We buy by joint tender for fire services, road authorities and survey offices.
Their crews need a four-rotor electric aircraft that folds for transport, for training, mapping and the inspection of bridges and power lines.

1. Quantity: 1,000 a year. We want a middle-priced machine, neither a toy nor a flagship.
2. It stays in the air for 30 minutes with 3 kg of payload.
3. Batteries must suit our charging stations: 12-cell lithium packs, 44.4 V nominal. Crews change packs in the field without tools.
4. Take-off mass with payload: at most 15 kg.
5. Open, with its blades turning, it stays within a circle of 2 m. Folded, the body fits a space of 500 × 500 × 600 mm; parts taken off may lie beside it. One person opens and folds it without tools.
6. For gusts, full thrust is at least 1.8 times the loaded weight.
7. Our cameras hang below it on four M3 screws at the corners of a 45 mm square, with a foot 60 mm across and 10 mm thick. They take up to 200 × 200 mm in plan and 250 mm in height. They need 12 V at up to 2 A and data, through an eight-pole M12 connector.
8. It stands safely on slopes of 15°, unloaded or loaded.
9. It works outdoors from −20 to +40 °C, in rain and dust.
10. It holds position and heading beside steel structures, and measures the distance to what lies ahead.
11. The motors can be stopped by a button on the aircraft and by radio.
12. Our workshops change an arm or a propeller with hand tools.

The maker should be a general equipment firm with its own machining, sheet metal, plastics and assembly, and regular suppliers of castings, rubber, composites, extrusions, springs, printed parts, electronics and surface treatment.

**Design reasoning**

**What the weight and the clock ask**

I budget 10.2 kg with the battery, so 13.2 kg with payload, or 130 N. Each rotor hovers at 32 N. A gust reserve of 1.8 asks for 58 N a rotor; I aim at 70 N and lay out the structure for 80 N.

I estimate 1,500 W in hover, with a little for wind. A 12-cell, 22 Ah pack holds 977 Wh and weighs 4.0 kg. Landing with a fifth left gives 0.8 × 977 / 1,500 = 0.52 h, or 31 minutes.

**Main choices**

| Choice | Option | Result |
|---|---|---|
| Propeller | 560 mm | hover power grows as 1/diameter: 1,770 W, 26 minutes; fails |
| | **660 mm** | 31 minutes, 1,730 mm tip to tip |
| | 760 mm, same gap between discs | 1,973 mm open and about 595 mm folded; almost no room left in the case |
| Stowing the arms | sideways, along the hull | each motor lands beyond the hull's far corner: 2 × (373 − 113 + 43) = 606 mm; too long |
| | plugged in | power contacts opened on every trip, in rain |
| | **down, like an umbrella** | about 420 × 410 × 525 mm |
| Structure | shell carries the arms | 31 N·m enters a 2.5 mm wall beside a large opening |
| | two carbon plates | lighter, but dearer, and press nuts do not hold in laminate |
| | **two aluminium plates inside a shell** | takes press nuts, cheap to cut |

The arms stand 43.5° from the cross axis. The discs clear each other by 75 mm lengthwise and 115 mm across.

**An arm joint that closes under thrust**

At the hinge, 80 N × 374 mm = 30 N·m. The hinge lies 19.5 mm below the arm's root, so thrust presses the top of the arm sleeve against its bracket. With about 33 mm between hinge and contact, each takes 0.9 kN. The locking collar stays out of that path and carries the arm's weight on the ground. It is threaded M36 × 3 over 13 mm, so it is off after 4.3 turns, and its cone wedges the bracket's tongue onto the sleeve.

The arm is a 28 mm carbon tube with a 1.5 mm wall. Where it leaves the sleeve, 80 N × 315 mm / 785 mm³ = 32 MPa. An aluminium tube of that size would add about 45 g an arm.

Each bracket sits between plates whose middles are 28 mm apart. The 33 N·m there becomes 1.2 kN in the plane of each plate. Metal sleeves take the bolts' clamp off the nylon.

**A motor without gears**

| | Needed | Available |
|---|---|---|
| Hover torque | 1.05 N·m (estimate) | 1.1 N·m continuous |
| Full thrust, about 4,000 rpm | 2.2 N·m | 35 A × 0.064 N·m/A = 2.2 N·m, for 3 s |
| Bearings, two 6900 | 80 N axial | static rating above 1 kN |

The stator is 70 × 12 mm, wound for 150 rpm/V. Thrust runs from the bell cap into the shaft's head, then through an M4 screw and retainer into the inner rings. The steel rotor ring is pressed on an aluminium band with 0.08 mm of interference. Tolerances take 0.019 mm and −20 °C takes 0.035 mm, which leaves 0.026 mm. That grips to about 2.7 N·m at a friction of 0.15, only a fifth above peak torque, so retaining compound bonds the ring as well: even 1 MPa over the band's 470 mm² adds 18 N·m.

Each controller lies potted in a finned heat sink in the pod's floor, in the propeller's wash. Air for the motor enters through six slots under the pod's flare.

**Blades that fold and stay balanced**

Each blade turns on an 8 mm steel bush held in hub and top plate, so its pull is carried in double shear. Four hub screws stand beside the plate, and the propeller comes off whole.

**Legs, payload and battery**

Two inverted-T legs leave 303 mm under the payload plate, and 245 mm between the tubes at that height. The centre of mass lies below the lower frame plate, at 404 mm. The rear feet touch about 199 mm behind centre; with 10 mm allowed for balance, it tips at atan(189/404) = 25°.

The legs block the arms at about 60°, so they pull out after one thumb screw each. The payload plate hangs on four rubber mounts, with two shoulder screws that catch it if they tear.

The pack slides in from the tail on rails, against stops, onto floating contacts. A key in the door refuses it upside down. Two captive thumb screws hold the hatch.

**Pieces, materials and processes**

A thousand aircraft need 4,000 of each arm part, which pays for moulds.

| Pieces | Material | Process and what it asks |
|---|---|---|
| Hull | PA6-GF30 | moulded; 2.5 mm wall, draft, slides for nose and door |
| Lid, hatch | ASA, for weather | moulded; the lid has 2.2 mm walls |
| Arm brackets, sleeves, collars, pod shells, leg sockets, tee halves | PA6-GF30 | moulded, cored to even walls; threads cut afterwards |
| Blades, two hands | PA6-GF30 | moulded |
| Lamp lenses | PC | moulded |
| Frame plates, tray, payload plate | aluminium 6061-T6, 2 mm | laser-cut, anodised |
| Sensor bracket | aluminium 5052-H32 | laser-cut, one bend |
| Motor base, bell cap, hub, hub plate | aluminium 6061-T6 | turned or milled |
| Bearing and inner spacers | aluminium 6061-T6 | turned |
| Shaft, retainer, hinge and blade bushes | stainless steel 303 | turned; shaft ground |
| Rotor ring | mild steel S235 | turned, painted outside |
| Heat sinks | aluminium A380 | die-cast, fins drafted |
| Gaskets; cable bungs and tube grommets | foam; EPDM | laser-cut |
| Thermal pads | silicone | die-cut |
| Feet | EPDM | moulded, stretched on |
| Circuit boards | FR4 | etched and soldered |

Bought: carbon tubes cut and drilled, stators, magnets, bearings, battery, connectors, switches, flight controller, radio, satellite receiver, rangefinder, mounts and fasteners.

**Heading without a compass**

Two satellite antennas 229 mm apart give heading as well as position, so the magnetism of steel and motor currents does not disturb it. Steel that hides or reflects the satellites' signals still can, so a camera unit must also measure drift against ground and structure. Which unit, and where it sees both past the payload, is still to be worked out. The rangefinder looks out through the nose.

**Leads through a fold**

Two 14 AWG leads and a four-core signal lead run inside each tube. Folding draws about 19.5 mm × 1.62 rad = 32 mm of lead, taken as 35 mm; an open coil in the tube pays out 60 mm. Rubber grips both ends. The stop button and a radio command both open the motor supply, while the 5 V electronics stay on. On the lid the button is nearly level with the turning blades; it must move well below them. On the hull, a hand would have to reach half a metre in under the discs; on a leg it is nearer, but its lead must then part with the leg. The place is still to be worked out.

**Building and servicing it**

1. Fit inserts, leg sockets and payload connector to the hull.
2. Bolt the brackets between the plates, with power board and battery connector, and lower this frame in. Plug in the legs and fit the rangefinder.
3. Build motors and potted controllers, then close each pod round its tube.
4. Pin the arms in, push in the bungs and plug in their leads.
5. Fit avionics, payload plate and lid, then balanced propellers, then battery and hatch.

To change an arm, the workshop lifts the lid, unplugs the leads, pulls out the bung, unscrews the collar and takes out one hinge screw. A propeller needs four screws.

**Check against the brief**

Not yet in the model below, and all needed before its release: camera unit, lower stop button, arm buffers, and a small plug with 60 mm of slack in each thermistor's lead, so that it can be joined before the pod is closed.

| Need | Verdict |
|---|---|
| 1. 1,000 a year, middle price | processes suit the volume; price open until parts, moulds and assembly are costed |
| 2. 30 minutes with 3 kg | 31 minutes by estimate, before these additions; to be tested |
| 3. 44.4 V packs, changed without tools | met: 12 cells, 44.4 V, behind two thumb screws; which plug the charging stations have must still be asked of the buyer, to join it to the pack's blade contacts |
| 4. 15 kg | met by the budget, 13.2 kg before these additions; to be weighed |
| 5. 2 m circle; folded space; no tools | met: 1.73 m; about 420 × 410 × 525 mm with legs off; collars and screws turned by hand; folding by one person, with the legs off, to be tried |
| 6. 1.8 times the weight | 4 × 70 / 130 = 2.2 by estimate, for 3 s at a time; to be tested |
| 7. Camera mount, room and supply | met: 303 mm high, 245 mm wide, 67 mm between the catch screws' heads, which stand 6 mm below the plate; a 12 V, 3 A converter and a data lead feed the eight-pole M12 socket, rated 2 A |
| 8. 15° slope | met, about 25° |
| 9. Weather | seals, potting and drains provided; rain, dust, motor heat at +40 °C and battery output in frost to be tested; a cold pack yields less, so how it is kept warm must be worked out |
| 10. Position, heading, distance | not met without the camera unit; then to be tested |
| 11. Motor stop | not met until the button has a place well below the blades; button and radio then to be tested |
| 12. Workshop repair | met with hex keys: eight lid screws and one hinge screw for an arm, four screws for a propeller |

Weak spots:

- Hover with payload uses 95% of the motor's continuous torque, so heat on a +40 °C day must be measured. A thermistor in each winding reports it through two cores of the arm's signal lead, and the flight controller lands the aircraft in time, at a limit that this test must set. If that cuts a flight short of 30 minutes, the motor needs a larger stator.
- In frost the rotor ring relies on its retaining compound for any real reserve of grip. The bond must be tested at −20 °C.
- A folded arm is no handle. The stop acts about 5 mm from the hinge, so 50 N at the pod puts about 4 kN on its ribs. A buffer must stop it much further from the hinge instead. At the belly the folded tube hangs nearly 60 mm clear of the hull, so what carries the buffer there is still to be worked out.
- A failed motor brings the aircraft down; four rotors give no spare. Its manual forbids flight over people: 30 minutes allow 0.8 × 977 / 0.5 = 1,563 W, so 13.2 × (1,563 / 1,500)^(2/3) = 13.6 kg with all additions, and the 0.4 kg left is too little for a parachute. Whether the crews can work under that ban is a question for the buyer, not yet answered.
- Only 8 mm lies above the payload plate, so it comes off to fit a camera with threaded holes.

design.py (build123d, millimetres) builds the pieces and their assembly, and ends with product, the parts list, where each made piece names the folder of its shop programs. Its other words: bodies: what moves as one, the first standing still; joins: how the copies of a body hold; joints: a tree, each at 0 in the pose drawn; stops: copies that meet at the end of a range; cables: drawn only; order: each copy with the way it comes from, and how far; show: about six seconds of the product at work; yearly: how many are made in a year; spec: the ratings, loads, sizes and flows of such a product; drives: what moves each axis; tools: tool points with their payload; balances: it walks, flies, swims or balances; tolerances: datums, sizes and fits that matter, by piece. Part 1 of 4:

FILE: design.py
"""Folding X quadcopter: moulded fuselage, four carbon arms with drive pods, two T skids."""

import functools
import math
from bisect import bisect

from build123d import *


# Layout: the nose points to -y; arms are counted anticlockwise from the right rear
ARM_ANGLE, DIHEDRAL = 43.5, 3
ROOT_R, ROOT_Z = 173, 418  # where the arm's axis leaves its bracket
MOTOR_X = 364  # from there to the rotor's axis
ARM_AZIMUTHS = (ARM_ANGLE, 180 - ARM_ANGLE, 180 + ARM_ANGLE, -ARM_ANGLE)
ROTOR_HANDS = (1, -1, 1, -1)  # 1 turns anticlockwise from above
ROTOR_ANGLES = (84, 93, 105, 87)
TUBE_D, TUBE_WALL = 28, 1.5
M3_CLEAR, M4_CLEAR, M3_INSERT, M4_INSERT, M5_INSERT = 3.4, 4.5, 4, 5, 6
CLINCH_NUTS = {3: (4.2, 6.3, 1.5), 4: (5.4, 7.9, 2)}  # hole in the sheet, body, its height
CLINCH_HOLE = CLINCH_NUTS[3][0]
FOAM_T, SEAM = 2, 1.3  # every gasket is closed-cell foam, squeezed by 35% between faces that solid stops keep apart

# Fuselage rows: height, then from the centre to the nose, the arm face, the corner and the waist; nose radius
BELLY_Z, CHINE_Z, RIM_Z = 313, 405, 436.5
LID_Z = RIM_Z + SEAM
HULL_ROWS = [(BELLY_Z, 135, 134, 62, 61, 6), (CHINE_Z, 160.5, 152.5, 131, 124.5, 18), (RIM_Z, 161, 153, 131.5, 125, 18)]
LID_ROWS = [(LID_Z, 161, 153, 131.5, 125, 18), (490, 156, 151, 130, 123.5, 18)]
WAIST_Y, CORNER_R = 45, 3.5
HULL_WALL, LID_WALL = 2.5, 2.2
SCOOP_ROWS, SCOOP_ANGLE = [(BELLY_Z, 88, 104), (401, 108, 152)], 12  # the two facets under an arm: height, then their distances from the centre
PANEL_W, PANEL_H, PANEL_R, PANEL_Z, BEAD_W, BEAD_H = 82, 41, 11, 435, 3.5, 3.5  # bead round the nose panel
EYE_Z, EYE_X, EYE_D = 427, 6, 12.6
CROWN_R = 3000  # lengthwise curve of the lid
SHOULDER, DECK, SPINE = (480, 442), (483.5, 700), (486.5, 700)  # height and crosswise radius of its three tiers
DECK_X, DECK_END_X, DECK_Y = 84, 56, 154
SPINE_NOSE_R, SPINE_NOSE_Y, SPINE_X, SPINE_END_X, SPINE_END_Y = 32, -116, 38, 36, 151
NOTCH_X, NOTCH_Z, NOTCH_SLOPE = 125, 451, 48  # chamfer at the waist
DOME_Y, DOME_D, DOME_TOP_D, DOME_Z, DOME_R, DOME_BLEND = 114.5, 56, 50, 503, 5, 2
BUTTON_X, BUTTON_Z, BUTTON_HOLE, BUTTON_D = 98, 469.5, 16.2, 19.5
BUTTON_SEAL_T, BUTTON_LIFT = 0.8, 0.6  # the rubber washer under a button or the payload's socket, free and squeezed
QUARTERS = [(1, 1), (-1, 1), (-1, -1), (1, -1)]
LID_SCREWS = [(sx * x, sy * y) for x, y in ((70, 41.5), (81, 119.5)) for sx, sy in QUARTERS]
LID_BOSS_FLOOR, GATE_PAD = 3, 0.2
ANTENNA_Z, ANTENNA_SCREW_X = 472, 31

# Frame and equipment
PLATE_T, LOWER_Z, UPPER_Z = 2, 404, 432
FRAME_TOP = UPPER_Z + PLATE_T
FRAME_BOLTS = [(r - ROOT_R, t) for r in (106, 134) for t in (-15.5, 15.5)]
FRAME_SLEEVE, FRAME_HOLE = (7, 4.2), 4.2  # metal sleeves take the bolts' clamp off the nylon brackets
WELL_W, WELL_L = 116, 144  # opening of the upper plate
PACK_W, PACK_H, PACK_FRONT, PACK_REAR, PACK_Z = 98, 74, -120, 134, 320.5
PACK_PLAY, RAIL_X, RAIL_END, LEAD_IN = 0.3, 22, 127, 16  # rails and guides, with their ramps at the door
KEY_X, KEY_W, KEY_H = 34, 4, 2.5  # on the door's sill: a pack that is upside down does not enter
PACK_PAD, PACK_PAD_X = (14, 110, 12.7), 37  # squeezed by a quarter
BAY_W, BAY_H, BAY_Z, BAY_Y = 100, 76, 358, 160.5  # battery door
HATCH_SCREW_X, HATCH_EAR, HATCH_FLOOR, HATCH_PAD = 56.5, 3, 0.7, (40, 10, 7.5)
HATCH_LIP, HATCH_LOW_LIP, HATCH_RIB_Y = 22, 6, -32  # the deep lip keeps the hatch flat on its gasket between the two screws
HATCH_BOSS_R, HATCH_WELL, BREATHER_Y, BREATHER_D = 4.6, 5, -70, 3  # the well takes the thread of a captive screw that is undone
TETHER_X, TETHER_EYE, TETHER_BOSS, TETHER_DEPTH = 55.5, -18, -30, 12  # across, up and into the door
SOCKET_SCREWS, BRACKET_SCREWS = [(x, -127) for x in (-22, 22)], [(x, -137) for x in (-12, 12)]  # the socket's own, and those of the sensor bracket
LEAD_X, LEAD_Y, LEAD_HOLE = 8, -118, 9
BAY_WAYS = [(-66, 26), (66, -26)]  # where the leads of aerials and payload pass the lower plate
AERIAL, AERIAL_Z, AERIAL_ASIDE = (36, 8, 0.3), 368, -10
PORT_Y, PORT_HEIGHT, PORT_D = 26, 372, 12  # the payload's M12 socket, in the pocket of the left leg
SENSOR_Y, SENSOR_SCREW_X, SHEET_T = -147, 13, 1.5
SENSOR_CASE, SENSOR_EYE_D, SENSOR_EYE_L = (35, 17, 10), 12.2, 6
BOARD_T = 1.6
PDB_W, PDB_L, PDB_Z = 100, 116, 412
PDB_SCREWS = [(sx * 45, sy * 16) for sx, sy in QUARTERS]
OUTLET_R, PDB_INLET, PDB_BUTTON, PDB_SUPPLY, PDB_PAYLOAD = 50, (9, -50), (18, 52), (0, 52), (-42, 0)  # where leads meet the power board
MOUNT_D, MOUNT_H = 10, 8
TRAY_MOUNTS = [(sx * 65, sy * 18) for sx, sy in QUARTERS]
PAYLOAD_MOUNTS = [(sx * 38, sy * 38) for sx, sy in QUARTERS]
CATCHES, CATCH_D, CATCH_L, CATCH_HOLE = [(-38, 0), (38, 0)], 5, 12, 7.4  # shoulder screws that stand clear of the payload plate, and catch it if a mount tears
TRAY_Z, PAYLOAD_Z = FRAME_TOP + MOUNT_H, BELLY_Z - MOUNT_H - PLATE_T
AVIONICS_Y = 95

# Folding joint, from the arm's root
PIVOT_X, PIVOT_Z, FOLD = -9, -19.5, 93
BRACKET_W, BRACKET_BOTTOM, CHEEK_Y = 40, -26.5, 11
BRACKET_TAIL, BRACKET_FOOT, BRACKET_HEAD = -73, -31, -24.5  # inner end, and the steps for the two plates
TAIL_WAY, TAIL_Y, BAND_X, BAND_RISE = 9, 13.5, -19.5, 0.4  # half widths of the tail, and the band that the seal lies on
LUG_R, LUG_TOE, BUSH_D = 6.5, 6.8, 8  # the toe's flat meets two ribs in the bracket when the arm is folded
STOP_BACK, STOP_Y, STOP_FLARE = -18.6, 7, 3  # those ribs; their backs flare out to a deep root, whose ledge seats the bung
HINGE_GAP, HINGE_WASHER_T = 1.2, 1.5  # two friction washers, squeezed by a fifth, brake the arm with about 2 N m
NECK_D, TONGUE_D, TONGUE_ROOT, TONGUE_EDGE = 32, 39.8, -9, -1  # the bracket's tongue and the sleeve's keel are two halves of one cone, under the collar
CONE_D, CONE_END_D, CONE_FROM, CONE_TO = 39.2, 37.2, 11, 20
THREAD_D, THREAD_PITCH, THREAD_FROM, THREAD_TO = 36, 3, 26, 39  # M36 x 3
THREAD_CREST, THREAD_ROOT, COLLAR_MINOR = 35.8, 32.1, 32.9  # as cut: 6g on the sleeve, 6H in the collar
COLLAR_TURNS = 6  # the collar is off its thread after four and a third, and slides the rest of the way off the tongue
RELIEF_D, RELIEF_FROM, RELIEF_TO = 36.6, THREAD_TO, 44.5  # in the collar
COLLAR_D, COLLAR_FROM, COLLAR_TO, COLLAR_RIBS = 46.5, 3, 47.5, 24
SLEEVE_L, TUBE_FROM = 48.5, 3
RIVET_X, RIVET_ANGLES, RIVET_D, RIVET_SINK = 12, (-28, 28), 3.2, 7.6  # two blind rivets through the keel clock the bonded tube and hold it
SEAL_BORE, SEAL_CORD = 32, 2.5  # O-ring that keeps the collar from working loose
BUNG_X, BUNG_T, BUNG_SQUEEZE, GROMMET_T, SLIT = -28.8, 5, 1.1, 5, 0.15  # the rubber that grips the leads at both ends
LEAD_D, LEAD_PITCH, SIGNAL_D, SIGNAL_Z = 3.4, 7.2, 2.4, -5.5  # the leads in an arm
LEAD_WAYS = [(LEAD_PITCH / 2, 0, LEAD_D), (-LEAD_PITCH / 2, 0, LEAD_D), (0, SIGNAL_Z, SIGNAL_D)]
GROMMET_WAYS = [(-LEAD_PITCH / 2, 6, LEAD_D), (LEAD_PITCH / 2, 6, LEAD_D), (0, 9.8, SIGNAL_D)]  # they clear the rim of the heat sink
COIL_R, COIL_START, COIL_PITCH, COIL_TURNS = 8.5, 45, 68, 3.5  # they lie in an open coil that pays out 60 mm

# Pod, from where the rotor's axis meets the arm's; rows: height, nose, tail, half width, fullness
POD_TOP_ROWS = [(0.2, 43, 57, 22.8, 3), (5, 43, 56.5, 23, 3), (10, 43, 55, 24.5, 2.9), (14, 42.8, 51, 29.5, 2.45), (18, 42, 45, 36, 2.1), (22, 40.3, 41, 39.2, 2), (26.3, 39.5, 39.5, 39.5, 2)]
COWL_ROWS = [(0.2, 42.4, 45, 24.4, 3), (5, 42.4, 45, 24.7, 3), (10, 42.4, 45, 26.4, 2.9), (14, 42.2, 45, 31.6, 2.45), (18, 41.4, 42, 37.6, 2.1), (21.5, 39.6, 39, 39.3, 2), (24.5, 38, 37.5, 38.2, 2)]
BROW_X, BROW_Z, BROW_R = 32, 16, 12  # the arched edge of the cowl, over the screw bosses
POD_BOTTOM_ROWS = [(-17.5, 41, 46, 13, 3), (-15.5, 42, 51, 18, 3), (-12, 42.5, 54.5, 20.8, 3), (-6, 42.8, 56, 22, 3), (-0.2, 43, 57, 22.8, 3)]
POD_SPLIT, POD_WALL = 0.2, 2.3
POD_MOUTH, POD_SEAT, BARREL_D = -100, -53, 35.5
POD_FOOT_ROWS = [(-26, 18, 40.5, 12), (-11, 8, 41.2, 18.5)]  # height, from, to, half width
POD_SCREWS = [(sx * 17, sy * 25.5) for sx, sy in QUARTERS]
CLAMP_SCREWS = [(x, y) for x in (-89, -67) for y in (-20, 20)]
POD_EAR, CLAMP_SEAT, CLAMP_EAR, CLAMP_RIB = -5.5, -6, 8.5, 5
POD_SLEEVE, POD_WAIST = (4.5, 3.1), 7  # metal sleeves take the motor screws' clamp off the nylon, and dowel the shells
INLET_XS, INLET_W, INLET_FROM, INLET_TO = (-8, 0, 8), 5.5, 25.5, 33.5  # the motor's air inlets, under the flare
PEG_X, PEG_D, DRAIN_X, DRAIN_D = -78, 4, 29, 2
LENS_W, LENS_H, LENS_Z, LENS_X, LENS_RIM = 11.5, 28, 1, 39.6, 1.4
LAMP_T, LAMP_PITCH, LAMP_WIRES = 1, 5, (-9.3, 1.4)  # the upright board behind the lens
TUBE_L = MOTOR_X + POD_SEAT - TUBE_FROM

# Motor
BELL_D, RING_BORE, RING_Z, RING_TOP, CAP_UNDER, CAP_RIM, CAP_TOP = 79, 75.5, 27.3, 42, 44.5, 46.5, 47.5
VENTS, VENT_D, VENT_R, VENT_H = 8, 25, 43.5, 2.8  # each is an arc of that diameter, centred that far out
STATOR_D, STATOR_Z, STATOR_H, MAGNET_BORE = 70, 27.3, 12, 71
BASE_Z, BASE_BOSS_D, FLANGE_Z, FLANGE_TOP, FLANGE_D = 13.5, 36, 19.5, 24, 69
POST_D, POST_COLLAR_D, POST_TOP = 30, 34, 39.5
BEARING_BORE, BEARING_D, BEARING_W, BEARING_ZS = 10, 22, 6, (18, 32)  # 6900-2RS
CLIP_T, CLIP_GROOVE_D, CLIP_GROOVE_W = 1, 23, 1.1  # DIN 472 for a 22 mm bore
CAP_HUB_Z, RACE_D, PILOT_D, PILOT_H, RETAINER_T = 40.5, 13.4, 12, 3, 2
PHASE_HOLES, PHASE_HOLE_D = [(25, y) for y in (-10, 0, 10)], 4
AIR_R, AIR_D, AIR_ANGLES = 25, 10, (76, 104, 150, 180, 210, 256, 284)  # holes in the flange that lead the air up through the stator

# Motor controller, potted in a finned heat sink of its own in the pod's floor
ESC_OUTLINE = [(31, 11), (26, 15.2), (20, 16.2), (-29, 16.2), (-39, 13.9), (-46.5, 8.6)]
ESC_SCREWS, ESC_PHASES = [(4, -12.3), (4, 12.3)], [(-25, 0.9 + y) for y in (-10, 0, 10)]
ESC_SUPPLY, ESC_SIGNAL, ESC_LAMP = (-42.5, 4), (27, -9), (28.3, -1.5)
ESC_HEAT = (-20.5, 14)  # the thermistor's lead, straight under an air hole of the motor base
ESC_CANS, ESC_CHOKES, ESC_BUCK, ESC_COUPLER = [(-34, -6.9), (-34, 6.9)], [(14.8, 5.4), (20, -2.7)], (17, 12), (19.5, -9.4)  # its tall parts
SINK_Z, SINK_FLOOR, SINK_LAND, SINK_RIM, SINK_GAP, SINK_WALL, POTTING_Z = -7.5, -6, -4.4, 2, 0.4, 1.5, 1.6
LAND_FROM, LAND_TO, LAND_W, PAD_T = -22.3, 8.5, 31.6, 0.5  # the raised land under the transistors
FINS, FIN_PITCH, FIN_FROM, FIN_TO, FIN_Z = 6, 5, -34, 2, -18
SINK_SCREWS = [(-39.5, 0), (8, 0)]
ESC_Z, POD_FLOOR = SINK_LAND + PAD_T, POD_BOTTOM_ROWS[0][0] + POD_WALL
BULLET_H = 6

# Propeller; blade rows: radius, then place and height of the leading and of the trailing edge, thickness
HUB_L, HUB_W, HUB_T, POST_L, POST_W, POST_R = 76, 22, 5.5, 22, 36, 4
PLATE_H, PLATE_W, PLATE_RIM, PLATE_RIDGE, PLATE_SLOT = 3.5, 20, 1.5, (68, 16), (32, 9)
BLADE_X, ROOT_D, HEEL, ROOT_T, WASHER_T, ROOT_BLEND = 26, 23, 11.3, 6, 0.5, 34
BLADE_BUSH_D, BUSH_HEAD, BUSH_HEAD_T, BUSH_SEAT, BUSH_THREAD = 8, 11, 1.2, 1.5, 10  # a headed steel pin, seated in hub and plate, takes the blade's pull in double shear
SPRING_GAP, SPRING_T, WASHER_D = 0.7, 0.4, 16  # the bowed washer that gives a blade its friction
HUB_CIRCLE, HUB_SCREW_ANGLE = 28, math.radians(20)  # the screws stand beside the plate, so the propeller comes off whole
HUB_SCREWS = [(sx * HUB_CIRCLE / 2 * math.sin(HUB_SCREW_ANGLE), sy * HUB_CIRCLE / 2 * math.cos(HUB_SCREW_ANGLE)) for sx, sy in QUARTERS]
ROOT_MID = CAP_TOP + HUB_T + SPRING_GAP + WASHER_T + ROOT_T / 2
HUB_TOP = ROOT_MID + ROOT_T / 2 + WASHER_T
BLADE_ROWS = [(36, 11.1, 0, -10.9, 0, 5.8), (44, 12.2, 0.6, -16.5, -2.3, 5.6), (60, 15.3, 3, -31, -9, 4.8), (100, 15, 5.5, -29.5, -7.6, 4.2), (140, 13.3, 6.5, -27, -5, 3.9), (180, 11, 7, -24.3, -2.5, 3.6),
              (220, 8.3, 7, -22, -0.7, 3.2), (255, 5.7, 6.6, -21, 0.4, 2.8), (285, 3.2, 5.7, -20.5, 0.8, 2.4), (308, 0.6, 4.2, -20.7, 0.5, 2.1), (321, -2.4, 2.3, -21.2, -0.2, 1.8), (329, -6.5, 0.3, -21.7, -1, 1.5)]
TRAILING_EDGE = 0.9

# Landing gear, along the leg from the skid's axis
SKID_X, SKID_Z, SKID_Y, SKID_D, SKID_L, SPLAY = 249.5, 19, -16, 20, 426, 21.5
SKID_HOLE_Y = 71
LEG_FROM, LEG_TO, SOCKET_FROM, SOCKET_D = 11, 396, 345, 36
LOCK_S, LOCK_Y, LOCK_L, LOCK_THREAD, LOCK_HOLE, LOCK_TURNS = 358, 21.5, 45, 9, 5.1, 48  # the thumb screw passes both walls of the leg and draws the slit socket shut
LEG_HOLE = 5.8  # ISO 273 coarse: the thumb screw passes wherever the tube comes to seat
SLIT_W, SLIT_TO = 2, 382
POCKET_X, POCKET_W, POCKET_Z = 83, 72, LOWER_Z - HULL_WALL  # the socket's pocket in the hull
HEAD_X, HEAD_W, HEAD_H, HEAD_T = 117, 47, 13.5, 4
SIDE_SCREW_Y, SIDE_SCREW_Z = 18.5, 394.5
HEAD_CELLS, CELL_W = (89.7, 100, 110.3), 7.4  # four ribs carry each ear, and the cells between them hold the nuts
LEG_SCREWS = [(x, y) for x in HEAD_CELLS[::2] for y in (-29, 29)]
TEE_L, TEE_H, TEE_WALL, TEE_GAP = 62, 48, 3, 0.3
TEE_EAR_Y, TEE_EAR_S, TEE_EAR_H, TEE_BOLT_S = 19, 42, 5.5, 28
TEE_POCKET, TEE_POCKET_FLATS = 2, 5.7  # holds a nut in one half and takes the screw's head in the other
FOOT_D, FOOT_L, FOOT_END, FOOT_RIBS, FOOT_GROOVE = 38, 47, 6, 4, 3

ON_FLOOR = (Align.CENTER, Align.CENTER, Align.MIN)


def tan(degrees):
    return math.tan(math.radians(degrees))


def between(rows, z):
    """The row at height z, on the straight line through two rows."""
    low, high = rows
    return tuple(a + (b - a) * (z - low[0]) / (high[0] - low[0]) for a, b in zip(low, high))


def peg(x, y, z0, z1, d0, d1):
    """An upright boss or cored hole with draft."""
    (z0, d0), (z1, d1) = sorted([(z0, d0), (z1, d1)])
    plane = Plane((x, y, z0))
    return Solid.make_cylinder(d0 / 2, z1 - z0, plane) if d0 == d1 else Solid.make_cone(d0 / 2, d1 / 2, z1 - z0, plane)


def block(*rows, radius=0):
    """A drafted block through rows of (z, x0, x1, y0, y1)."""
    with BuildPart() as part:
        for z, x0, x1, y0, y1 in rows:
            with BuildSketch(Plane(((x0 + x1) / 2, (y0 + y1) / 2, z))):
                RectangleRounded(x1 - x0, y1 - y0, radius) if radius else Rectangle(x1 - x0, y1 - y0)
        loft(ruled=True)
    return part.part


def turned(*outline, axis=Axis.Z):
    """A solid of revolution from points (radius, place along the axis)."""
    with BuildPart() as part:
        with BuildSketch(Plane.XZ):
            Polygon(*(outline if axis == Axis.Z else [(s, r) for r, s in outline]), align=None)
        revolve(axis=axis)
    return part.part


def facing(y, z, x=0):
    """A sketch plane on the nose (y < 0) or the tail, looking outward."""
    way = math.copysign(1, y)
    return Plane((x, y, z), x_dir=(-way, 0, 0), z_dir=(0, way, 0))


# ---------------------------------------------------------------- fuselage
def plan(z, nose, face, side, waist, radius, corner=CORNER_R):
    """The fuselage's outline at one height."""
    c, s = math.cos(math.radians(ARM_ANGLE)), math.sin(math.radians(ARM_ANGLE))
    quarter = [(waist, WAIST_Y), (side, (face - side * c) / s), ((face - nose * s) / c, nose)]
    half = quarter + [(-x, y) for x, y in reversed(quarter)]
    with BuildSketch() as sketch:
        Polygon(*half, *[(-x, -y) for x, y in half], align=None)
        fillet([v for v in sketch.vertices() if abs(abs(v.Y) - nose) < 1e-6], radius)
        fillet([v for v in sketch.vertices() if abs(abs(v.X) - side) < 1e-6], corner)
    return Pos(0, 0, z) * sketch.sketch


def inside(rows, z, inset):
    """The outline at height z, set in square to the walls that run through two rows."""
    low, high = rows
    sizes = [v - inset * math.hypot(1, (b - a) / (high[0] - low[0])) for v, a, b in zip(between(rows, z)[1:5], low[1:5], high[1:5])]
    return plan(z, *sizes, between(rows, z)[5] - inset, CORNER_R - inset)


def scoop(inset):
    """The wedge that gives the hull its two facets under an arm."""
    (a, b), (c, d) = [(math.cos(math.radians(angle)), math.sin(math.radians(angle))) for angle in (SCOOP_ANGLE, ARM_ANGLE)]
    low, high = SCOOP_ROWS
    with BuildPart() as part:
        for z in (BELLY_Z - 5, CHINE_Z + 10):
            side, face = (v - inset * math.hypot(1, (q - p) / (high[0] - low[0])) for v, p, q in zip(between(SCOOP_ROWS, z)[1:], low[1:], high[1:]))
            x, y = (side * d - face * b) / (a * d - b * c), (face * a - side * c) / (a * d - b * c)
            with BuildSketch(Plane.XY.offset(z)):
                Polygon((x, y), (x + 100 * d, y - 100 * c), (x + 100 * d, y + 120 * a), (x - 120 * b, y + 120 * a), align=None)
        loft(ruled=True)
    return part.part


@functools.cache
def hull_body(inset=0):
    """The hull's outer shape, or the room that lies inset within it."""
    lean = (POCKET_Z - BELLY_Z) * tan(0.6)
    x, y = POCKET_X - inset, POCKET_W / 2 + inset
    pocket = block((BELLY_Z, x - lean, 170, -y - lean, y + lean), (POCKET_Z + inset, x, 170, -y, y))
    wedge = scoop(inset)
    wedges = [wedge, wedge.mirror(Plane.YZ)]
    sections = [inside(HULL_ROWS[:2], BELLY_Z + inset, inset), inside(HULL_ROWS[:2], CHINE_Z, inset), inside(HULL_ROWS[1:], RIM_Z + (inset > 0), inset)]
    with BuildPart() as part:
        loft(sections, ruled=True)
        add([*wedges, *(w.rotate(Axis.Z, 180) for w in wedges)], mode=Mode.SUBTRACT)
        with PolarLocations(0, 2):
            add(pocket, mode=Mode.SUBTRACT)
    return part.part


def nose_bead():
    """The raised frame of the nose panel; the seam runs through it."""
    nose = HULL_ROWS[2][1]
    with BuildPart() as part:
        with BuildSketch(facing(-nose + 3.5, PANEL_Z)):
            RectangleRounded(PANEL_W + 2, PANEL_H + 2, PANEL_R + 1)
        extrude(amount=3.5 + BEAD_H, taper=8)
        with BuildSketch(facing(-nose - BEAD_H, PANEL_Z)):
            RectangleRounded(PANEL_W - 2 * BEAD_W, PANEL_H - 2 * BEAD_W, PANEL_R - BEAD_W)
        extrude(amount=-BEAD_H + 0.8, taper=20, mode=Mode.SUBTRACT)
    return part.part


def eye_holes():
    with BuildPart() as part:
        with BuildSketch(facing(-170, EYE_Z)):
            with Locations((-EYE_X, 0), (EYE_X, 0)):
                Circle(EYE_D / 2 + 0.1)
        extrude(amount=-16)
    return part.part


def arm_notches():
    """The four openings that the arm brackets drop into, each with its seal."""
    half = BRACKET_W / 2 + SEAM - 0.05
    notch = block((ROOT_Z + BRACKET_BOTTOM - SEAM, 138, 160, -half, half), (RIM_Z + 1, 137, 161, -half - 0.45, half + 0.45))
    return [notch.rotate(Axis.Z, a) for a in ARM_AZIMUTHS]


def bay_door():
    """The opening for the battery, with the key on its sill."""
    with BuildPart() as part:
        with BuildSketch(facing(128, BAY_Z)):
            RectangleRounded(BAY_W - 0.6, BAY_H - 0.6, 3)
        extrude(amount=BAY_Y - 127, taper=-0.6)
        with BuildSketch(facing(127, PACK_Z, KEY_X)):
            Rectangle(KEY_W + 0.5, 2 * KEY_H + 0.5)
        extrude(amount=BAY_Y - 7.5 - 127, taper=0.6, mode=Mode.SUBTRACT)
    return part.part


def hull_ribs():
    """Rails, guides and bosses in the battery bay."""
    floor, x, ramp = BELLY_Z + 1, PACK_W / 2 + PACK_PLAY - 0.1, RAIL_END - LEAD_IN
    rails = [block(*[(z, s * RAIL_X - half, s * RAIL_X + half, -140, end) for z, half, end in ((floor, 1, RAIL_END), (PACK_Z - 2.5, 0.9, RAIL_END - 0.1), (PACK_Z, 0.85, ramp))]) for s in (-1, 1)]
    webs = [block((floor, -70, 70, y - 1, y + 1), (PACK_Z - 1.5, -70, 70, y - 0.85, y + 0.85)) for y in (-100, -38, 38, 100)]
    stays = [block((floor, x + 1, 100, y - 0.9, y + 0.9), (PACK_Z + 13, x + 1, 100, y - 0.7, y + 0.7)) for y in (-70, -20, 20, 70)]
    stops = [block((floor, s * 35 - 1.1, s * 35 + 1.1, -150, PACK_FRONT), (PACK_Z + 18, s * 35 - 0.8, s * 35 + 0.8, -150, PACK_FRONT - 0.25)) for s in (-1, 1)]
    with BuildPart() as part:
        with BuildSketch(Plane.XY.offset(floor)):  # two guides, flared toward the door
            Polygon((x, PACK_FRONT), (x + 2, PACK_FRONT), (x + 2, ramp), (x + 6, RAIL_END), (x + 4, RAIL_END), (x, ramp), align=None)
            mirror(about=Plane.YZ)
        extrude(amount=PACK_Z + 15 - floor, taper=0.6)
        add(rails + webs + stops + stays + [g.rotate(Axis.Z, 180) for g in stays])
        add([peg(*p, floor, PACK_Z - 0.5, 9, 8.6) for p in PAYLOAD_MOUNTS] + [peg(*p, floor, PACK_Z - 0.5, 10, 9.6) for p in CATCHES])
        add(hull_body(HULL_WALL / 2), mode=Mode.INTERSECT)
    return part.part


def hull_rim():
    """What stands out of the hull's wall: the nose bead, and the coaming and bosses of the battery door."""
    with BuildPart() as part:
        add(nose_bead())
        split(bisect_by=Plane.XY.offset(RIM_Z), keep=Keep.BOTTOM)
        with BuildSketch(facing(BAY_Y - SEAM, BAY_Z)):
            RectangleRounded(BAY_W + 5, BAY_H + 5, 5.5)
        extrude(amount=-29, taper=-0.6)
        for x in (-HATCH_SCREW_X, HATCH_SCREW_X):
            with BuildSketch(facing(BAY_Y, BAY_Z, x)):
                Circle(HATCH_BOSS_R)
            extrude(amount=-23, taper=-0.6)
        with BuildSketch(facing(BAY_Y - TETHER_DEPTH, BAY_Z + TETHER_BOSS, -TETHER_X)):
            Circle(3.2)
        extrude(amount=-18, taper=-0.6)
    return part.part


def hull_holes():
    """Cored holes along the pull."""
    inserts = [peg(*p, BELLY_Z - 1, PACK_Z, d, d) for d, points in ((M3_INSERT, PAYLOAD_MOUNTS), (M4_INSERT, CATCHES)) for p in points]
    screws = [peg(s * x, y, POCKET_Z - 1, LOWER_Z + 1, M4_CLEAR, M4_CLEAR) for x, y in LEG_SCREWS for s in (-1, 1)]
    return [*inserts, *screws, peg(0, BREATHER_Y, BELLY_Z - 1, PACK_Z, BREATHER_D, BREATHER_D)]


@functools.cache
def hull_moulding():
    with BuildPart() as part:
        add(hull_body())
        add(hull_rim())
        add(hull_body(HULL_WALL), mode=Mode.SUBTRACT)
        add(hull_ribs())
        add([bay_door(), eye_holes(), *arm_notches(), *hull_holes()], mode=Mode.SUBTRACT)
        with Locations(*[facing(BAY_Y, BAY_Z, x) for x in (-HATCH_SCREW_X, HATCH_SCREW_X)]):
            CounterBoreHole(M4_INSERT / 2, 2.9, HATCH_WELL, 12)
        with Locations(facing(BAY_Y - TETHER_DEPTH, BAY_Z + TETHER_BOSS, -TETHER_X)):
            Hole(1.15, 11)
    return part.part


PORT = Plane(((POCKET_Z - PORT_HEIGHT) * tan(0.6) - POCKET_X, PORT_Y, PORT_HEIGHT), x_dir=(0, 1, 0), z_dir=(-1, 0, -tan(0.6)))  # looks out of the pocket's drafted wall


def make_hull():
    with BuildPart() as part:
        add(hull_moulding())
        with BuildSketch(Plane.YZ):  # drilled for the leg sockets' side screws
            with Locations((-SIDE_SCREW_Y, SIDE_SCREW_Z), (SIDE_SCREW_Y, SIDE_SCREW_Z)):
                Circle(M4_CLEAR / 2)
        extrude(amount=POCKET_X + 1, both=True, mode=Mode.SUBTRACT)
        with Locations(PORT.offset(1)):  # drilled for the payload's socket
            Hole(PORT_D / 2 + 0.1, 6)
    return part.part


def roof(tier, inset):
    """All that lies under one of the lid's doubly curved tiers."""
    top, radius = tier[0] - inset, tier[1] - inset
    edge = top - radius + math.sqrt(radius**2 - 140**2)
    spindle = Axis((0, 0, tier[0] - CROWN_R), (1, 0, 0))
    with BuildPart() as part:
        with BuildSketch(Plane.XZ) as section:
            with BuildLine():
                ThreePointArc((-140, edge), (0, top), (140, edge))
                Polyline((140, edge), (140, 420), (-140, 420), (-140, edge))
            make_face()
        revolve(section.sketch.rotate(spindle, -4), spindle, 8)
    return part.part


def deck_plan(z, inset):
    x, y = (DECK[0] - 5 - z) * tan(20) - inset * 1.1, DECK_Y + (DECK[0] - 5 - z) * tan(6) - inset
    with BuildSketch(Plane.XY.offset(z)) as sketch:
        with BuildLine():
            for s in (1, -1):
                ThreePointArc((s * (DECK_END_X + x), -s * y), (s * (DECK_X + x), 0), (s * (DECK_END_X + x), s * y))
                Line((s * (DECK_END_X + x), s * y), (-s * (DECK_END_X + x), s * y))
        make_face()
    return sketch.sketch


def spine_plan(z, inset):
    more = (SPINE[0] - 2 - z) * tan(30) - inset * 1.15
    nose, end, y = SPINE_NOSE_R + more, SPINE_END_X + more, SPINE_END_Y + more / 4
    with BuildSketch(Plane.XY.offset(z)) as sketch:
        with BuildLine():
            ThreePointArc((-nose, SPINE_NOSE_Y), (0, SPINE_NOSE_Y - nose), (nose, SPINE_NOSE_Y))
            ThreePointArc((nose, SPINE_NOSE_Y), (SPINE_X + more, 20), (end, y))
            Line((end, y), (-end, y))
            ThreePointArc((-end, y), (-SPINE_X - more, 20), (-nose, SPINE_NOSE_Y))
        make_face()
    return sketch.sketch


def tier(sections, crown, inset, edge):
    """One tier of the lid: sloping sides under a curved top, with a rounded edge outside."""
    top = roof(crown, inset)
    with BuildPart() as part:
        loft(sections, ruled=True)
        add(top, mode=Mode.INTERSECT)
        if not inset:
            fillet(part.faces().sort_by(SortBy.AREA)[-2:].sort_by(Axis.Z)[-1].edges(), edge)
    return part.part


def dome(inset):
    foot = SPINE[0] - 8
    spread = (DOME_D - DOME_TOP_D) / 2 * (DOME_Z - foot) / (DOME_Z - SPINE[0] + 2)
    with BuildPart() as part:
        add(peg(0, 0, foot - inset, DOME_Z - inset, DOME_TOP_D + 2 * (spread - inset), DOME_TOP_D - 2 * inset))
        fillet(part.edges().sort_by(Axis.Z)[-1], DOME_R - inset)
    return part.part


@functools.cache
def lid_body(inset=0):
    """The lid's outer shape, or the room that lies inset within it."""
    shoulder = tier([inside(LID_ROWS, LID_Z - (inset > 0), inset), inside(LID_ROWS, LID_ROWS[1][0], inset)], SHOULDER, inset, 2)
    deck = tier([deck_plan(z, inset) for z in (466 - inset, 486)], DECK, inset, 1.5)
    spine = tier([spine_plan(z, inset) for z in (476 - inset, 489)], SPINE, inset, 1.5)
    x, y = NOTCH_X - inset / math.sin(math.radians(NOTCH_SLOPE)), WAIST_Y - 1.5 + inset
    notch = block((NOTCH_Z - 6, x + 6 / tan(NOTCH_SLOPE), 140, -y, y), (NOTCH_Z + 20, x - 20 / tan(NOTCH_SLOPE), 140, -y - 3, y + 3))
    cap = dome(inset)
    with BuildPart() as part:
        add(shoulder)
        with PolarLocations(0, 2):
            add(notch, mode=Mode.SUBTRACT)
        add(deck)
        add(spine)
        with Locations((0, -DOME_Y), (0, DOME_Y)):
            add(cap)
        if not inset:
            sides = [f for f in part.faces().filter_by(GeomType.CONE) if f.bounding_box().max.Z > SPINE[0] + 5]
            fillet([e for f in sides for e in f.edges() if e.bounding_box().max.Z < SPINE[0] + 1], DOME_BLEND)
    return part.part


def lid_bosses():
    """Screw wells, antenna bosses, cross ribs and the ribs that centre the lid in the hull."""
    top, nose, waist = DOME_Z - 15, HULL_ROWS[2][1] - HULL_WALL - 0.3, HULL_ROWS[2][4] - HULL_WALL - 0.3
    wells = [peg(*p, FRAME_TOP, top, 9.6, 11.4) for p in LID_SCREWS]
    posts = [peg(sx * ANTENNA_SCREW_X, sy * DOME_Y, ANTENNA_Z, top, 6.2, 6.8) for sx, sy in QUARTERS]
    x, y = LID_SCREWS[0]
    ribs = [block((471, -x, x, s * y - 0.6, s * y + 0.6), (top, -x, x, s * y - 0.8, s * y + 0.8)) for s in (-1, 1)]
    keys = [block((LID_Z + 0.5, s * 46 - 0.65, s * 46 + 0.65, nose - 4, nose + 5), (top, s * 46 - 1.1, s * 46 + 1.1, nose - 10, nose + 5)) for s in (-1, 1)]
    keys += [block((LID_Z + 0.5, waist - 4, waist + 5, s * 32 - 0.65, s * 32 + 0.65), (top, waist - 10, waist + 5, s * 32 - 1.1, s * 32 + 1.1)) for s in (-1, 1)]
    toes = [block((FRAME_TOP + 0.8, s * 46 - 0.5, s * 46 + 0.5, nose - 3.5, nose - 0.4), (LID_Z + 2, s * 46 - 0.6, s * 46 + 0.6, nose - 3.8, nose + 0.1)) for s in (-1, 1)]
    toes += [block((FRAME_TOP + 0.8, waist - 3.5, waist - 0.4, s * 32 - 0.5, s * 32 + 0.5), (LID_Z + 2, waist - 3.8, waist + 0.1, s * 32 - 0.6, s * 32 + 0.6)) for s in (-1, 1)]
    under = block((FRAME_TOP - 1, -100, 100, -135, 135), (LID_Z + 2, -100, 100, -135, 135))
    with BuildPart() as clip:
        add([lid_body(LID_WALL / 2), under])
    with BuildPart() as part:
        add(wells + posts + ribs + keys + [k.rotate(Axis.Z, 180) for k in keys])
        add(clip.part, mode=Mode.INTERSECT)
        add(toes + [t.rotate(Axis.Z, 180) for t in toes])
    return part.part


def lid_recesses():
    """What the outer side of the mould forms: screw wells and the buttons' level seats."""
    floor = FRAME_TOP + LID_BOSS_FLOOR
    wells = [turned((0, FRAME_TOP), (M3_CLEAR / 2, FRAME_TOP), (M3_CLEAR / 2, floor), (3.2, floor), (4.1, 490), (0, 490)).moved(Pos(*p)) for p in LID_SCREWS]
    seat = turned((0, BUTTON_Z - 3), (BUTTON_HOLE / 2, BUTTON_Z - 3), (BUTTON_HOLE / 2, BUTTON_Z), (BUTTON_D / 2 + 0.3, BUTTON_Z), (BUTTON_D / 2 + 0.6, BUTTON_Z + 3), (0, BUTTON_Z + 3))
    return wells + [seat.moved(Pos(s * BUTTON_X, 0)) for s in (-1, 1)]


def button_pockets():
    """Level faces under the lid for the buttons' nuts."""
    return [peg(s * BUTTON_X, 0, BUTTON_Z - 9, BUTTON_Z - 3, 19.9, 19.4) for s in (-1, 1)]


@functools.cache
def make_lid():
    tail = LID_ROWS[0][1]
    with BuildPart() as bead:
        add(nose_bead())
        split(bisect_by=Plane.XY.offset(LID_Z), keep=Keep.TOP)
    with BuildPart() as part:
        add(lid_body())
        add(bead.part)
        add(lid_body(LID_WALL), mode=Mode.SUBTRACT)
        add(lid_bosses())
        add(block(*[(z, -5, 5, tail - 1.5, tail + GATE_PAD) for z in (LID_Z, LID_Z + 2)]))  # for the gate
        add([peg(s * BUTTON_X, 0, BUTTON_Z - 5, BUTTON_Z, 22.4, 22.4) for s in (-1, 1)])
        add(lid_recesses() + button_pockets(), mode=Mode.SUBTRACT)
        add([peg(sx * ANTENNA_SCREW_X, sy * DOME_Y, ANTENNA_Z, ANTENNA_Z + 9, 2.3, 2.2) for sx, sy in QUARTERS], mode=Mode.SUBTRACT)
    return part.part


def make_gasket():
    """Lies in the seam; the lid's screw wells stand on the frame and set its squeeze."""
    outer, inner = inside(HULL_ROWS[1:], RIM_Z, 0.2), inside(HULL_ROWS[1:], RIM_Z, HULL_WALL + 0.1)
    with BuildPart() as part:
        extrude(outer, FOAM_T)
        extrude(inner, FOAM_T, mode=Mode.SUBTRACT)
    return part.part


@functools.cache
def make_hatch():
    """Cover of the battery bay, with a lip that enters the door; z points aft."""
    w, h = BAY_W + 5, BAY_H + 5
    with BuildPart() as part:
        with BuildSketch():
            RectangleRounded(w, h, 5.5)
            SlotCenterToCenter(2 * HATCH_SCREW_X, 10)
            with Locations((TETHER_X - 3, TETHER_EYE)):
                SlotCenterToCenter(6, 7)
        extrude(amount=HATCH_EAR, taper=3)
        with BuildSketch():
            RectangleRounded(BAY_W - 0.4, BAY_H - 0.4, 3)
        extrude(amount=-HATCH_LIP, taper=1.5)
        with BuildSketch(Plane.XY.offset(HATCH_FLOOR)):
            RectangleRounded(BAY_W - 4.6, BAY_H - 4.6, 1.5)
        extrude(amount=-HATCH_LIP - 1, taper=-1, mode=Mode.SUBTRACT)
        with BuildSketch(Plane.XY.offset(-HATCH_LOW_LIP)):  # the lower lip stops short of the door's key, and a deep rib runs above the key
            with Locations((0, HATCH_RIB_Y - 2)):
                Rectangle(w, 10, align=(Align.CENTER, Align.MAX))
        extrude(amount=-HATCH_LIP, taper=-1.5, mode=Mode.SUBTRACT)
        add(block(*[(z, 1.3 - BAY_W / 2, BAY_W / 2 - 1.3, HATCH_RIB_Y - half, HATCH_RIB_Y + half) for z, half in ((-HATCH_LIP, 0.55), (1, 0.8))]))
        add([block((-5.8, x - 0.6, x + 0.6, -h / 2 + 4, h / 2 - 4), (1, x - 0.75, x + 0.75, -h / 2 + 4, h / 2 - 4)) for x in (-36, -24, 24, 36)])
        with Locations((-HATCH_SCREW_X, 0, HATCH_EAR), (HATCH_SCREW_X, 0, HATCH_EAR)):
            Hole(M4_INSERT / 2)  # for the threaded bush that keeps a screw captive
        with Locations((TETHER_X, TETHER_EYE, HATCH_EAR)):
            Hole(1.2)
    return part.part


def make_hatch_gasket():
    """Self-adhesive, on the hatch round its lip; the door's two bosses set its squeeze."""
    with BuildPart() as part:
        with BuildSketch():
            RectangleRounded(BAY_W + 5, BAY_H + 5, 5.5)
            RectangleRounded(BAY_W, BAY_H, 3, mode=Mode.SUBTRACT)
            with GridLocations(2 * HATCH_SCREW_X, 0, 2, 1):
                Circle(HATCH_BOSS_R, mode=Mode.SUBTRACT)
        extrude(amount=FOAM_T)
    return part.part


def make_sensor_gasket():
    """Lies round the rangefinder's eyes, behind the nose panel."""
    with BuildPart() as part:
        with BuildSketch():
            RectangleRounded(*SENSOR_CASE[:2], 3)
            SlotCenterToCenter(2 * EYE_X, SENSOR_EYE_D, mode=Mode.SUBTRACT)
        extrude(amount=FOAM_T)
    return part.part


def at_arms(points):
    """Points given from an arm's root, at all four arms."""
    return [tuple((Rot(0, 0, a) * Pos(ROOT_R + x, y)).position)[:2] for a in ARM_AZIMUTHS for x, y in points]


def both_sides(points):
    return [(s * x, y) for s in (1, -1) for x, y in points]


def make_lower_plate():
    outline = plan(0, 148, ROOT_R + BRACKET_FOOT - 0.5, 122, 118, 10, 6)
    with BuildPart() as part:
        with BuildSketch():
            add(outline)
            with Locations((0, 105)):
                RectangleRounded(56, 56, 10, mode=Mode.SUBTRACT)
            with Locations((0, -88)):
                RectangleRounded(56, 40, 10, mode=Mode.SUBTRACT)
            RectangleRounded(56, 104, 10, mode=Mode.SUBTRACT)
            for d, points in ((CLINCH_NUTS[4][0], at_arms(FRAME_BOLTS)), (M4_CLEAR, both_sides(LEG_SCREWS)), (M3_CLEAR, SOCKET_SCREWS + BRACKET_SCREWS), (CLINCH_HOLE, PDB_SCREWS),
                              (LEAD_HOLE, both_sides([(LEAD_X, LEAD_Y)]) + BAY_WAYS)):
                with Locations(*points):
                    Circle(d / 2, mode=Mode.SUBTRACT)
        extrude(amount=PLATE_T)
    return part.part


def make_upper_plate():
    outline = plan(0, 148, ROOT_R + BRACKET_HEAD - 0.5, 125, 116, 10, 6)
    with BuildPart() as part:
        with BuildSketch():
            add(outline)
            RectangleRounded(WELL_W, WELL_L, 8, mode=Mode.SUBTRACT)
            with Locations((0, -150), (0, 150)):
                RectangleRounded(64, 64, 8, mode=Mode.SUBTRACT)
            with Locations((-120, 0), (120, 0)):
                RectangleRounded(72, 70, 8, mode=Mode.SUBTRACT)
            for d, points in ((FRAME_HOLE, at_arms(FRAME_BOLTS)), (CLINCH_HOLE, LID_SCREWS + TRAY_MOUNTS)):
                with Locations(*points):
                    Circle(d / 2, mode=Mode.SUBTRACT)
        extrude(amount=PLATE_T)
    return part.part


def make_tray():
    x, y = TRAY_MOUNTS[0]
    with BuildPart() as part:
        with BuildSketch():
            RectangleRounded(2 * x + 12, 2 * y + 12, 6)
            with Locations((-45, 0), (45, 0)):
                RectangleRounded(22, 30, 5, mode=Mode.SUBTRACT)
            with Locations(*TRAY_MOUNTS):
                Circle(M3_CLEAR / 2, mode=Mode.SUBTRACT)
        extrude(amount=PLATE_T)
    return part.part


def make_payload_plate():
    """Takes a camera gimbal on a 45 mm square of M3 screws."""
    side = 2 * PAYLOAD_MOUNTS[0][0] + 14
    with BuildPart() as part:
        with BuildSketch():
            RectangleRounded(side, side, 7)
            Circle(18, mode=Mode.SUBTRACT)
            with Locations(*PAYLOAD_MOUNTS, *GridLocations(45, 45, 2, 2).local_locations):
                Circle(M3_CLEAR / 2, mode=Mode.SUBTRACT)
            with Locations(*CATCHES):
                Circle(CATCH_HOLE / 2, mode=Mode.SUBTRACT)
        extrude(amount=PLATE_T)
    return part.part


SENSOR_FOOT, SENSOR_UP, SENSOR_BRACKET_W = 14.5, EYE_Z + 6 - LOWER_Z - PLATE_T, 36


def make_sensor_bracket():
    """An angle that carries the rangefinder; its origin is the outer corner."""
    with BuildPart() as part:
        with BuildSketch(Plane.YZ) as section:
            Polygon((0, 0), (SENSOR_FOOT, 0), (SENSOR_FOOT, SHEET_T), (SHEET_T, SHEET_T), (SHEET_T, SENSOR_UP), (0, SENSOR_UP), align=None)
            fillet(section.vertices().sort_by_distance((SHEET_T, SHEET_T, 0))[0], SHEET_T)
            fillet(section.vertices().sort_by_distance((0, 0, 0))[0], 2 * SHEET_T)
        extrude(amount=SENSOR_BRACKET_W / 2, both=True)
        with Locations(*[(x, y - SENSOR_Y, SHEET_T) for x, y in BRACKET_SCREWS]):
            Hole(M3_CLEAR / 2, SHEET_T)
        with Locations(*[facing(SHEET_T, EYE_Z - LOWER_Z - PLATE_T, x) for x in (-SENSOR_SCREW_X, SENSOR_SCREW_X)]):
            Hole(M3_CLEAR / 2, SHEET_T)
    return part.part


# ---------------------------------------------------------------- folding joint
LEVEL = Rot(0, DIHEDRAL, 0)  # the bracket's axes, seen from the arm
RAISED = Rot(0, -DIHEDRAL, 0)  # the arm's axes, seen from the bracket
BRACKET_TOP, TAIL_TOP, TAIL_BOTTOM = RIM_Z - ROOT_Z, UPPER_Z - ROOT_Z, LOWER_Z + PLATE_T - ROOT_Z
WAY_TOP, TAIL_WAIST = TAIL_TOP - 4, (TAIL_BOTTOM + TAIL_TOP) / 2  # roof of the leads' way, and where the sleeves are gripped


def cone_r(x):
    return (CONE_D + (CONE_END_D - CONE_D) * (x - CONE_FROM) / (CONE_TO - CONE_FROM)) / 2


def cone_outline(less):
    """The outside of tongue and keel."""
    return [(r - less, x) for r, x in ((TONGUE_D / 2, -2), (TONGUE_D / 2, 0), (CONE_D / 2, CONE_FROM), (CONE_END_D / 2, CONE_TO))]


def cheek_pockets(side):
    """The cored fields of one cheek, between ribs that fan out from the pivot, and the pivot's hole."""
    with BuildSketch() as sketch:
        Polygon((-4, 14.5), (BAND_X + 0.2, 14.5), (BAND_X + 0.2, -12.5), (-26, -24.3), (-4, -24.3), align=None)  # up to the roof, so that no lump stands over the stop ribs
        with Locations((PIVOT_X, PIVOT_Z)):
            Circle(7.2, mode=Mode.SUBTRACT)
            for angle in (92, 128, 172):
                Rectangle(60, 2, rotation=angle, align=(Align.MIN, Align.CENTER), mode=Mode.SUBTRACT)
        with Locations((0, -1.5)):
            Rectangle(60, 2, mode=Mode.SUBTRACT)
        Polygon((-24.1, -13.5), (-29.3, -13.5), (-29.3, -23.5), align=None)
    with BuildSketch() as behind:  # leaves two flanges at the tail's root
        front, low, top = BRACKET_HEAD + 0.5, TAIL_BOTTOM + 3.5, TAIL_TOP - 3.5
        Polygon((front - 8.4, top), (front - 8.4, low), (front - 4.5, low), (front, low - 2.5), (front, top), align=None)
        fillet(behind.vertices(), 1.2)
    fields = [Plane.XZ.offset(-side * BRACKET_W / 2) * f for f in sketch.faces() if f.area > 12]
    with BuildPart() as part:
        for field in fields:
            extrude(field, 7 if field.center().Z > 0 else 6.3, dir=(0, -side, 0), taper=1)  # deeper above, where the channel's draft thickens the cheek
        extrude(Plane.XZ.offset(-side * (BRACKET_W / 2 + 1)) * behind.face(), 8, dir=(0, -side, 0), taper=1)
        with BuildSketch(facing(side * BRACKET_W / 2, PIVOT_Z, PIVOT_X)):
            Circle(M5_INSERT / 2 if side > 0 else 2.95)
        extrude(amount=-10, taper=0 if side > 0 else 2.3)
    return part.part


def fold_stops():
    """Two ribs behind the lug; their lower ends lie flat on its toe when the arm is folded."""
    face = lambda z: PIVOT_X - (LUG_TOE - STOP_Y * tan(0.6)) / math.cos(math.radians(FOLD - 90)) + (z - PIVOT_Z) * tan(FOLD - 90)
    low, knee, top = BRACKET_BOTTOM - 2, PIVOT_Z - 1.5, BRACKET_TOP
    with BuildPart() as rib:
        for z, x in ((low, face(low)), (knee, face(knee)), (top, face(knee) + (top - knee) * tan(0.6))):
            back, ledge = [at + (top - z) * tan(0.6) for at in (STOP_BACK, BUNG_X + BUNG_T)]
            y = STOP_Y - (z - BRACKET_BOTTOM) * tan(0.6)
            with BuildSketch(Plane.XY.offset(z)):
                Polygon((back, y), (x, y), (x, CHEEK_Y + 1), (ledge, CHEEK_Y + 1), (ledge, y + STOP_FLARE), align=None)
        loft(ruled=True)
    return [rib.part, rib.part.mirror(Plane.XZ)]


def bracket_channel():
    """The way for the leads, the bung's seat and the fork for the sleeve's lug, open below; two ribs under its roof back the tongue."""
    low = BRACKET_BOTTOM - 1
    wide = lambda z, half: half - (z - PIVOT_Z) * tan(0.6)
    def room(x0, x1, top, half):
        more = (top - low) * tan(0.6)
        return block((low, x0 - more, x1 + more, -wide(low, half), wide(low, half)), (top, x0, x1, -wide(top, half), wide(top, half)))
    with BuildPart() as part:
        add([room(BRACKET_TAIL - 2, BUNG_X + 2, WAY_TOP, TAIL_WAY), room(BUNG_X + 0.2, -4.5, WAY_TOP, CHEEK_Y), room(-6, 3, 0, CHEEK_Y)])
        add([block((WAY_TOP - 1, BRACKET_HEAD + 1.6, -5, y - 2.7, y + 2.7), (BRACKET_TOP - 3.5, BRACKET_HEAD + 1.7, -5.1, y - 2.6, y + 2.6)) for y in (-7.7, 0, 7.7)])
        with BuildSketch(Plane.YZ.offset(-5)):
            Circle(wide(0, CHEEK_Y) - 0.05)
            split(bisect_by=Plane.XZ.offset(-WAY_TOP + 1), keep=Keep.TOP)
        extrude(amount=8)
        add(fold_stops(), mode=Mode.SUBTRACT)
    return part.part

def bracket_tongue():
    """A half shell over the sleeve, deepest at its root; in the arm's axes."""
    r = NECK_D / 2 + 0.2
    with BuildPart() as part:
        add(turned((r, -2), *cone_outline(0), (r, CONE_TO), axis=Axis.X))
        add(block((TONGUE_ROOT - 1, -5, 25, -r - 0.2, r + 0.2), (0, -5, 25, -r - 0.02, r + 0.02)), mode=Mode.SUBTRACT)
        with BuildSketch(Plane.XZ):
            Polygon((-2, TONGUE_ROOT), (CONE_TO, TONGUE_EDGE), (CONE_TO, 25), (-2, 25), align=None)
        extrude(amount=25, both=True, mode=Mode.INTERSECT)
    return part.part


def sleeve_seats(points, d, z, waist):
    """Holes for metal sleeves are cored from both ends, and grip at their waist; these are the halves that open at z."""
    return [peg(*p, z, waist, d - 0.08 + 2 * abs(z - waist) * tan(0.55), d - 0.08) for p in points]


@functools.cache
def make_arm_bracket():
    half, face = BRACKET_W / 2, (BRACKET_TOP - BRACKET_BOTTOM) * tan(0.6)
    tail = block((TAIL_BOTTOM, BRACKET_TAIL, BRACKET_HEAD + 1, -TAIL_Y - 0.2, TAIL_Y + 0.2), (TAIL_TOP, BRACKET_TAIL + 0.3, BRACKET_HEAD + 1, -TAIL_Y + 0.2, TAIL_Y - 0.2))
    root = block((TAIL_BOTTOM, FRAME_BOLTS[2][0], BRACKET_HEAD + 1, -half + 3, half - 3), (TAIL_TOP, FRAME_BOLTS[2][0] + 0.3, BRACKET_HEAD + 1, -half + 3.4, half - 3.4))
    band = block((TAIL_BOTTOM, BRACKET_HEAD - 0.3, BAND_X, -half, half), (BRACKET_TOP, BRACKET_HEAD + 0.1, BAND_X - 0.4, -half - BAND_RISE, half + BAND_RISE))
    with BuildPart() as part:
        with BuildSketch(Plane.XZ) as side:
            Polygon((0, BRACKET_TOP), (BRACKET_HEAD + 0.1, BRACKET_TOP), (BRACKET_HEAD - 0.3, TAIL_BOTTOM), (BRACKET_FOOT, TAIL_BOTTOM), (BRACKET_FOOT + 0.2, BRACKET_BOTTOM), (-face, BRACKET_BOTTOM), align=None)
            fillet(side.vertices().sort_by_distance((0, BRACKET_BOTTOM, 0))[0], 7)
        extrude(amount=half, both=True)
        fillet(part.edges().filter_by(Axis.X).group_by(Axis.Z)[-1], 6)
        add([tail, root, band, RAISED * bracket_tongue()])
        add([peg(*p, TAIL_BOTTOM, TAIL_TOP, 11, 10.4) for p in FRAME_BOLTS])
        add(bracket_channel(), mode=Mode.SUBTRACT)
        add([cheek_pockets(-1), cheek_pockets(1)], mode=Mode.SUBTRACT)
        add([seat for z in (TAIL_BOTTOM, TAIL_TOP) for seat in sleeve_seats(FRAME_BOLTS, FRAME_SLEEVE[0], z, TAIL_WAIST)], mode=Mode.SUBTRACT)
    return part.part


def make_root_seal():
    """A strip of foam, stuck round the bracket where the hull's wall meets it."""
    def section(more):
        half = [(BRACKET_W / 2 + more, BRACKET_BOTTOM - more), (BRACKET_W / 2 + more, TAIL_BOTTOM), (BRACKET_W / 2 + BAND_RISE + more, BRACKET_TOP)]
        return half + [(-y, z) for y, z in reversed(half)]
    course = [(BRACKET_TOP, BRACKET_HEAD), (TAIL_BOTTOM - 2, BRACKET_HEAD), (BRACKET_BOTTOM - FOAM_T, BRACKET_FOOT)]
    with BuildPart() as part:
        with BuildSketch(Plane.YZ):
            Polygon(*section(FOAM_T), align=None)
            Polygon(*section(0), align=None, mode=Mode.SUBTRACT)
        extrude(amount=BRACKET_FOOT)
        with BuildSketch(Plane.XZ):
            Polygon(*[(x, z) for z, x in course], *[(x + BAND_X - BRACKET_HEAD, z) for z, x in reversed(course)], align=None)
        extrude(amount=BRACKET_W, both=True, mode=Mode.INTERSECT)
    return part.part


def lead_grip(outline, ways, thickness, slit):
    """Rubber with a hole for each lead; a slit runs up from each hole, so that it slips over leads that have their plugs on; y points up."""
    with BuildPart() as part:
        with BuildSketch():
            add(outline)
            for x, y, d in ways:
                with Locations((x, y)):
                    Circle(d / 2, mode=Mode.SUBTRACT)
                    if slit:
                        Rectangle(slit, TUBE_D, align=(Align.CENTER, Align.MIN), mode=Mode.SUBTRACT)
        extrude(amount=thickness)
    return part.part


def make_cable_bung(slit=SLIT):
    """Squeezed by a tenth into the bracket, behind the stop ribs, it closes the channel and grips the leads."""
    low, top, half = BRACKET_BOTTOM - 0.2, WAY_TOP + 0.6, CHEEK_Y + BUNG_SQUEEZE
    with BuildSketch() as outline:
        Polygon((-half, low), (half, low), (half - 0.4, top), (0.4 - half, top), align=None)
    return lead_grip(outline.sketch, LEAD_WAYS, BUNG_T, slit)


def make_tube_grommet(slit=SLIT):
    """Pressed into the tube's outer end, it takes the leads' pull off the controller board."""
    with BuildSketch() as outline:
        Circle(TUBE_D / 2 - TUBE_WALL + 0.5)
    return lead_grip(outline.sketch, GROMMET_WAYS, GROMMET_T, slit)


def sleeve_bore():
    """Centres the 28 mm tube on four ribs, with a bond line between them, and passes the leads."""
    r = TUBE_D / 2
    rib = block((TUBE_FROM, r + 0.04, r + 2, -1.6, 1.6), (SLEEVE_L - 3, r + 0.04, r + 2, -1.1, 1.1), (SLEEVE_L - 0.5, r + 0.7, r + 2, -1, 1)).rotate(Axis.Y, 90)
    with BuildPart() as part:
        add(turned((0, PIVOT_X), (r - 4.6, PIVOT_X), (r - 4.4, TUBE_FROM), (r + 0.12, TUBE_FROM), (r + 0.52, SLEEVE_L - 0.4), (r + 0.9, SLEEVE_L), (0, SLEEVE_L), axis=Axis.X))
        add([rib.rotate(Axis.X, a) for a in range(0, 360, 90)], mode=Mode.SUBTRACT)
    return part.part


RIVETS = [Rot(180 + a, 0, 0) * Pos(RIVET_X, 0, cone_r(RIVET_X)) for a in RIVET_ANGLES]  # z points out of the keel


@functools.cache
def sleeve_moulding():
    neck, crest, relief, half = NECK_D / 2, THREAD_CREST / 2, THREAD_ROOT / 2 - 0.1, CHEEK_Y - HINGE_GAP
    body = turned((0, -2), (neck, -2), (neck, THREAD_FROM - 0.2), (crest, THREAD_FROM), (crest, THREAD_TO - 0.8), (relief, THREAD_TO + 0.6), (relief, THREAD_TO + 2.2), (neck + 0.3, THREAD_TO + 3),
                  (neck + 0.3, SLEEVE_L - 1.2), (neck - 0.3, SLEEVE_L), (0, SLEEVE_L), axis=Axis.X)
    keel = turned((0, -2), *cone_outline(0.05), (neck - 1, CONE_TO + 0.8), (0, CONE_TO + 0.8), axis=Axis.X)
    with BuildPart() as lower:  # the keel's flanks and the end that bears on the bracket, both with draft
        with BuildSketch(Plane.YZ):
            Polygon((-25, TONGUE_ROOT - 1), (0, TONGUE_ROOT), (25, TONGUE_ROOT - 1), (25, -25), (-25, -25), align=None)
        extrude(amount=25, both=True)
        add(keel, mode=Mode.INTERSECT)
    with BuildPart() as end:
        with BuildSketch(Plane.XY.offset(-30)):
            Polygon((0.25, 25), (0, 0), (0.25, -25), (-10, -25), (-10, 25), align=None)
        extrude(amount=60)
    with BuildPart() as lug:
        with BuildSketch(Plane.XZ):
            with Locations((PIVOT_X, PIVOT_Z)):
                Circle(LUG_R)
            Polygon((PIVOT_X, PIVOT_Z - LUG_R), (PIVOT_X + 2.5, PIVOT_Z - LUG_TOE), (-1, PIVOT_Z - LUG_TOE), (2, PIVOT_Z - 3.5), (2, -2.5), (-1, -2.5), (PIVOT_X - 1, PIVOT_Z + LUG_R - 0.5), align=None)
        extrude(amount=half, both=True, taper=0.6)
        for s in (-1, 1):
            with BuildSketch(facing(s * half, PIVOT_Z + 1.9, PIVOT_X + 7.1)):
                SlotOverall(11, 3, rotation=90)
            extrude(amount=-half + 1.2, taper=1, mode=Mode.SUBTRACT)
        with BuildSketch(Plane.XZ):
            with Locations((PIVOT_X, PIVOT_Z)):
                Circle(BUSH_D / 2 - 0.35)
        extrude(amount=half, both=True, taper=-1, mode=Mode.SUBTRACT)
    with BuildPart() as part:
        add([body, lower.part])
        add(LEVEL * end.part, mode=Mode.SUBTRACT)
        add(LEVEL * lug.part)
        add(sleeve_bore(), mode=Mode.SUBTRACT)
    return part.part
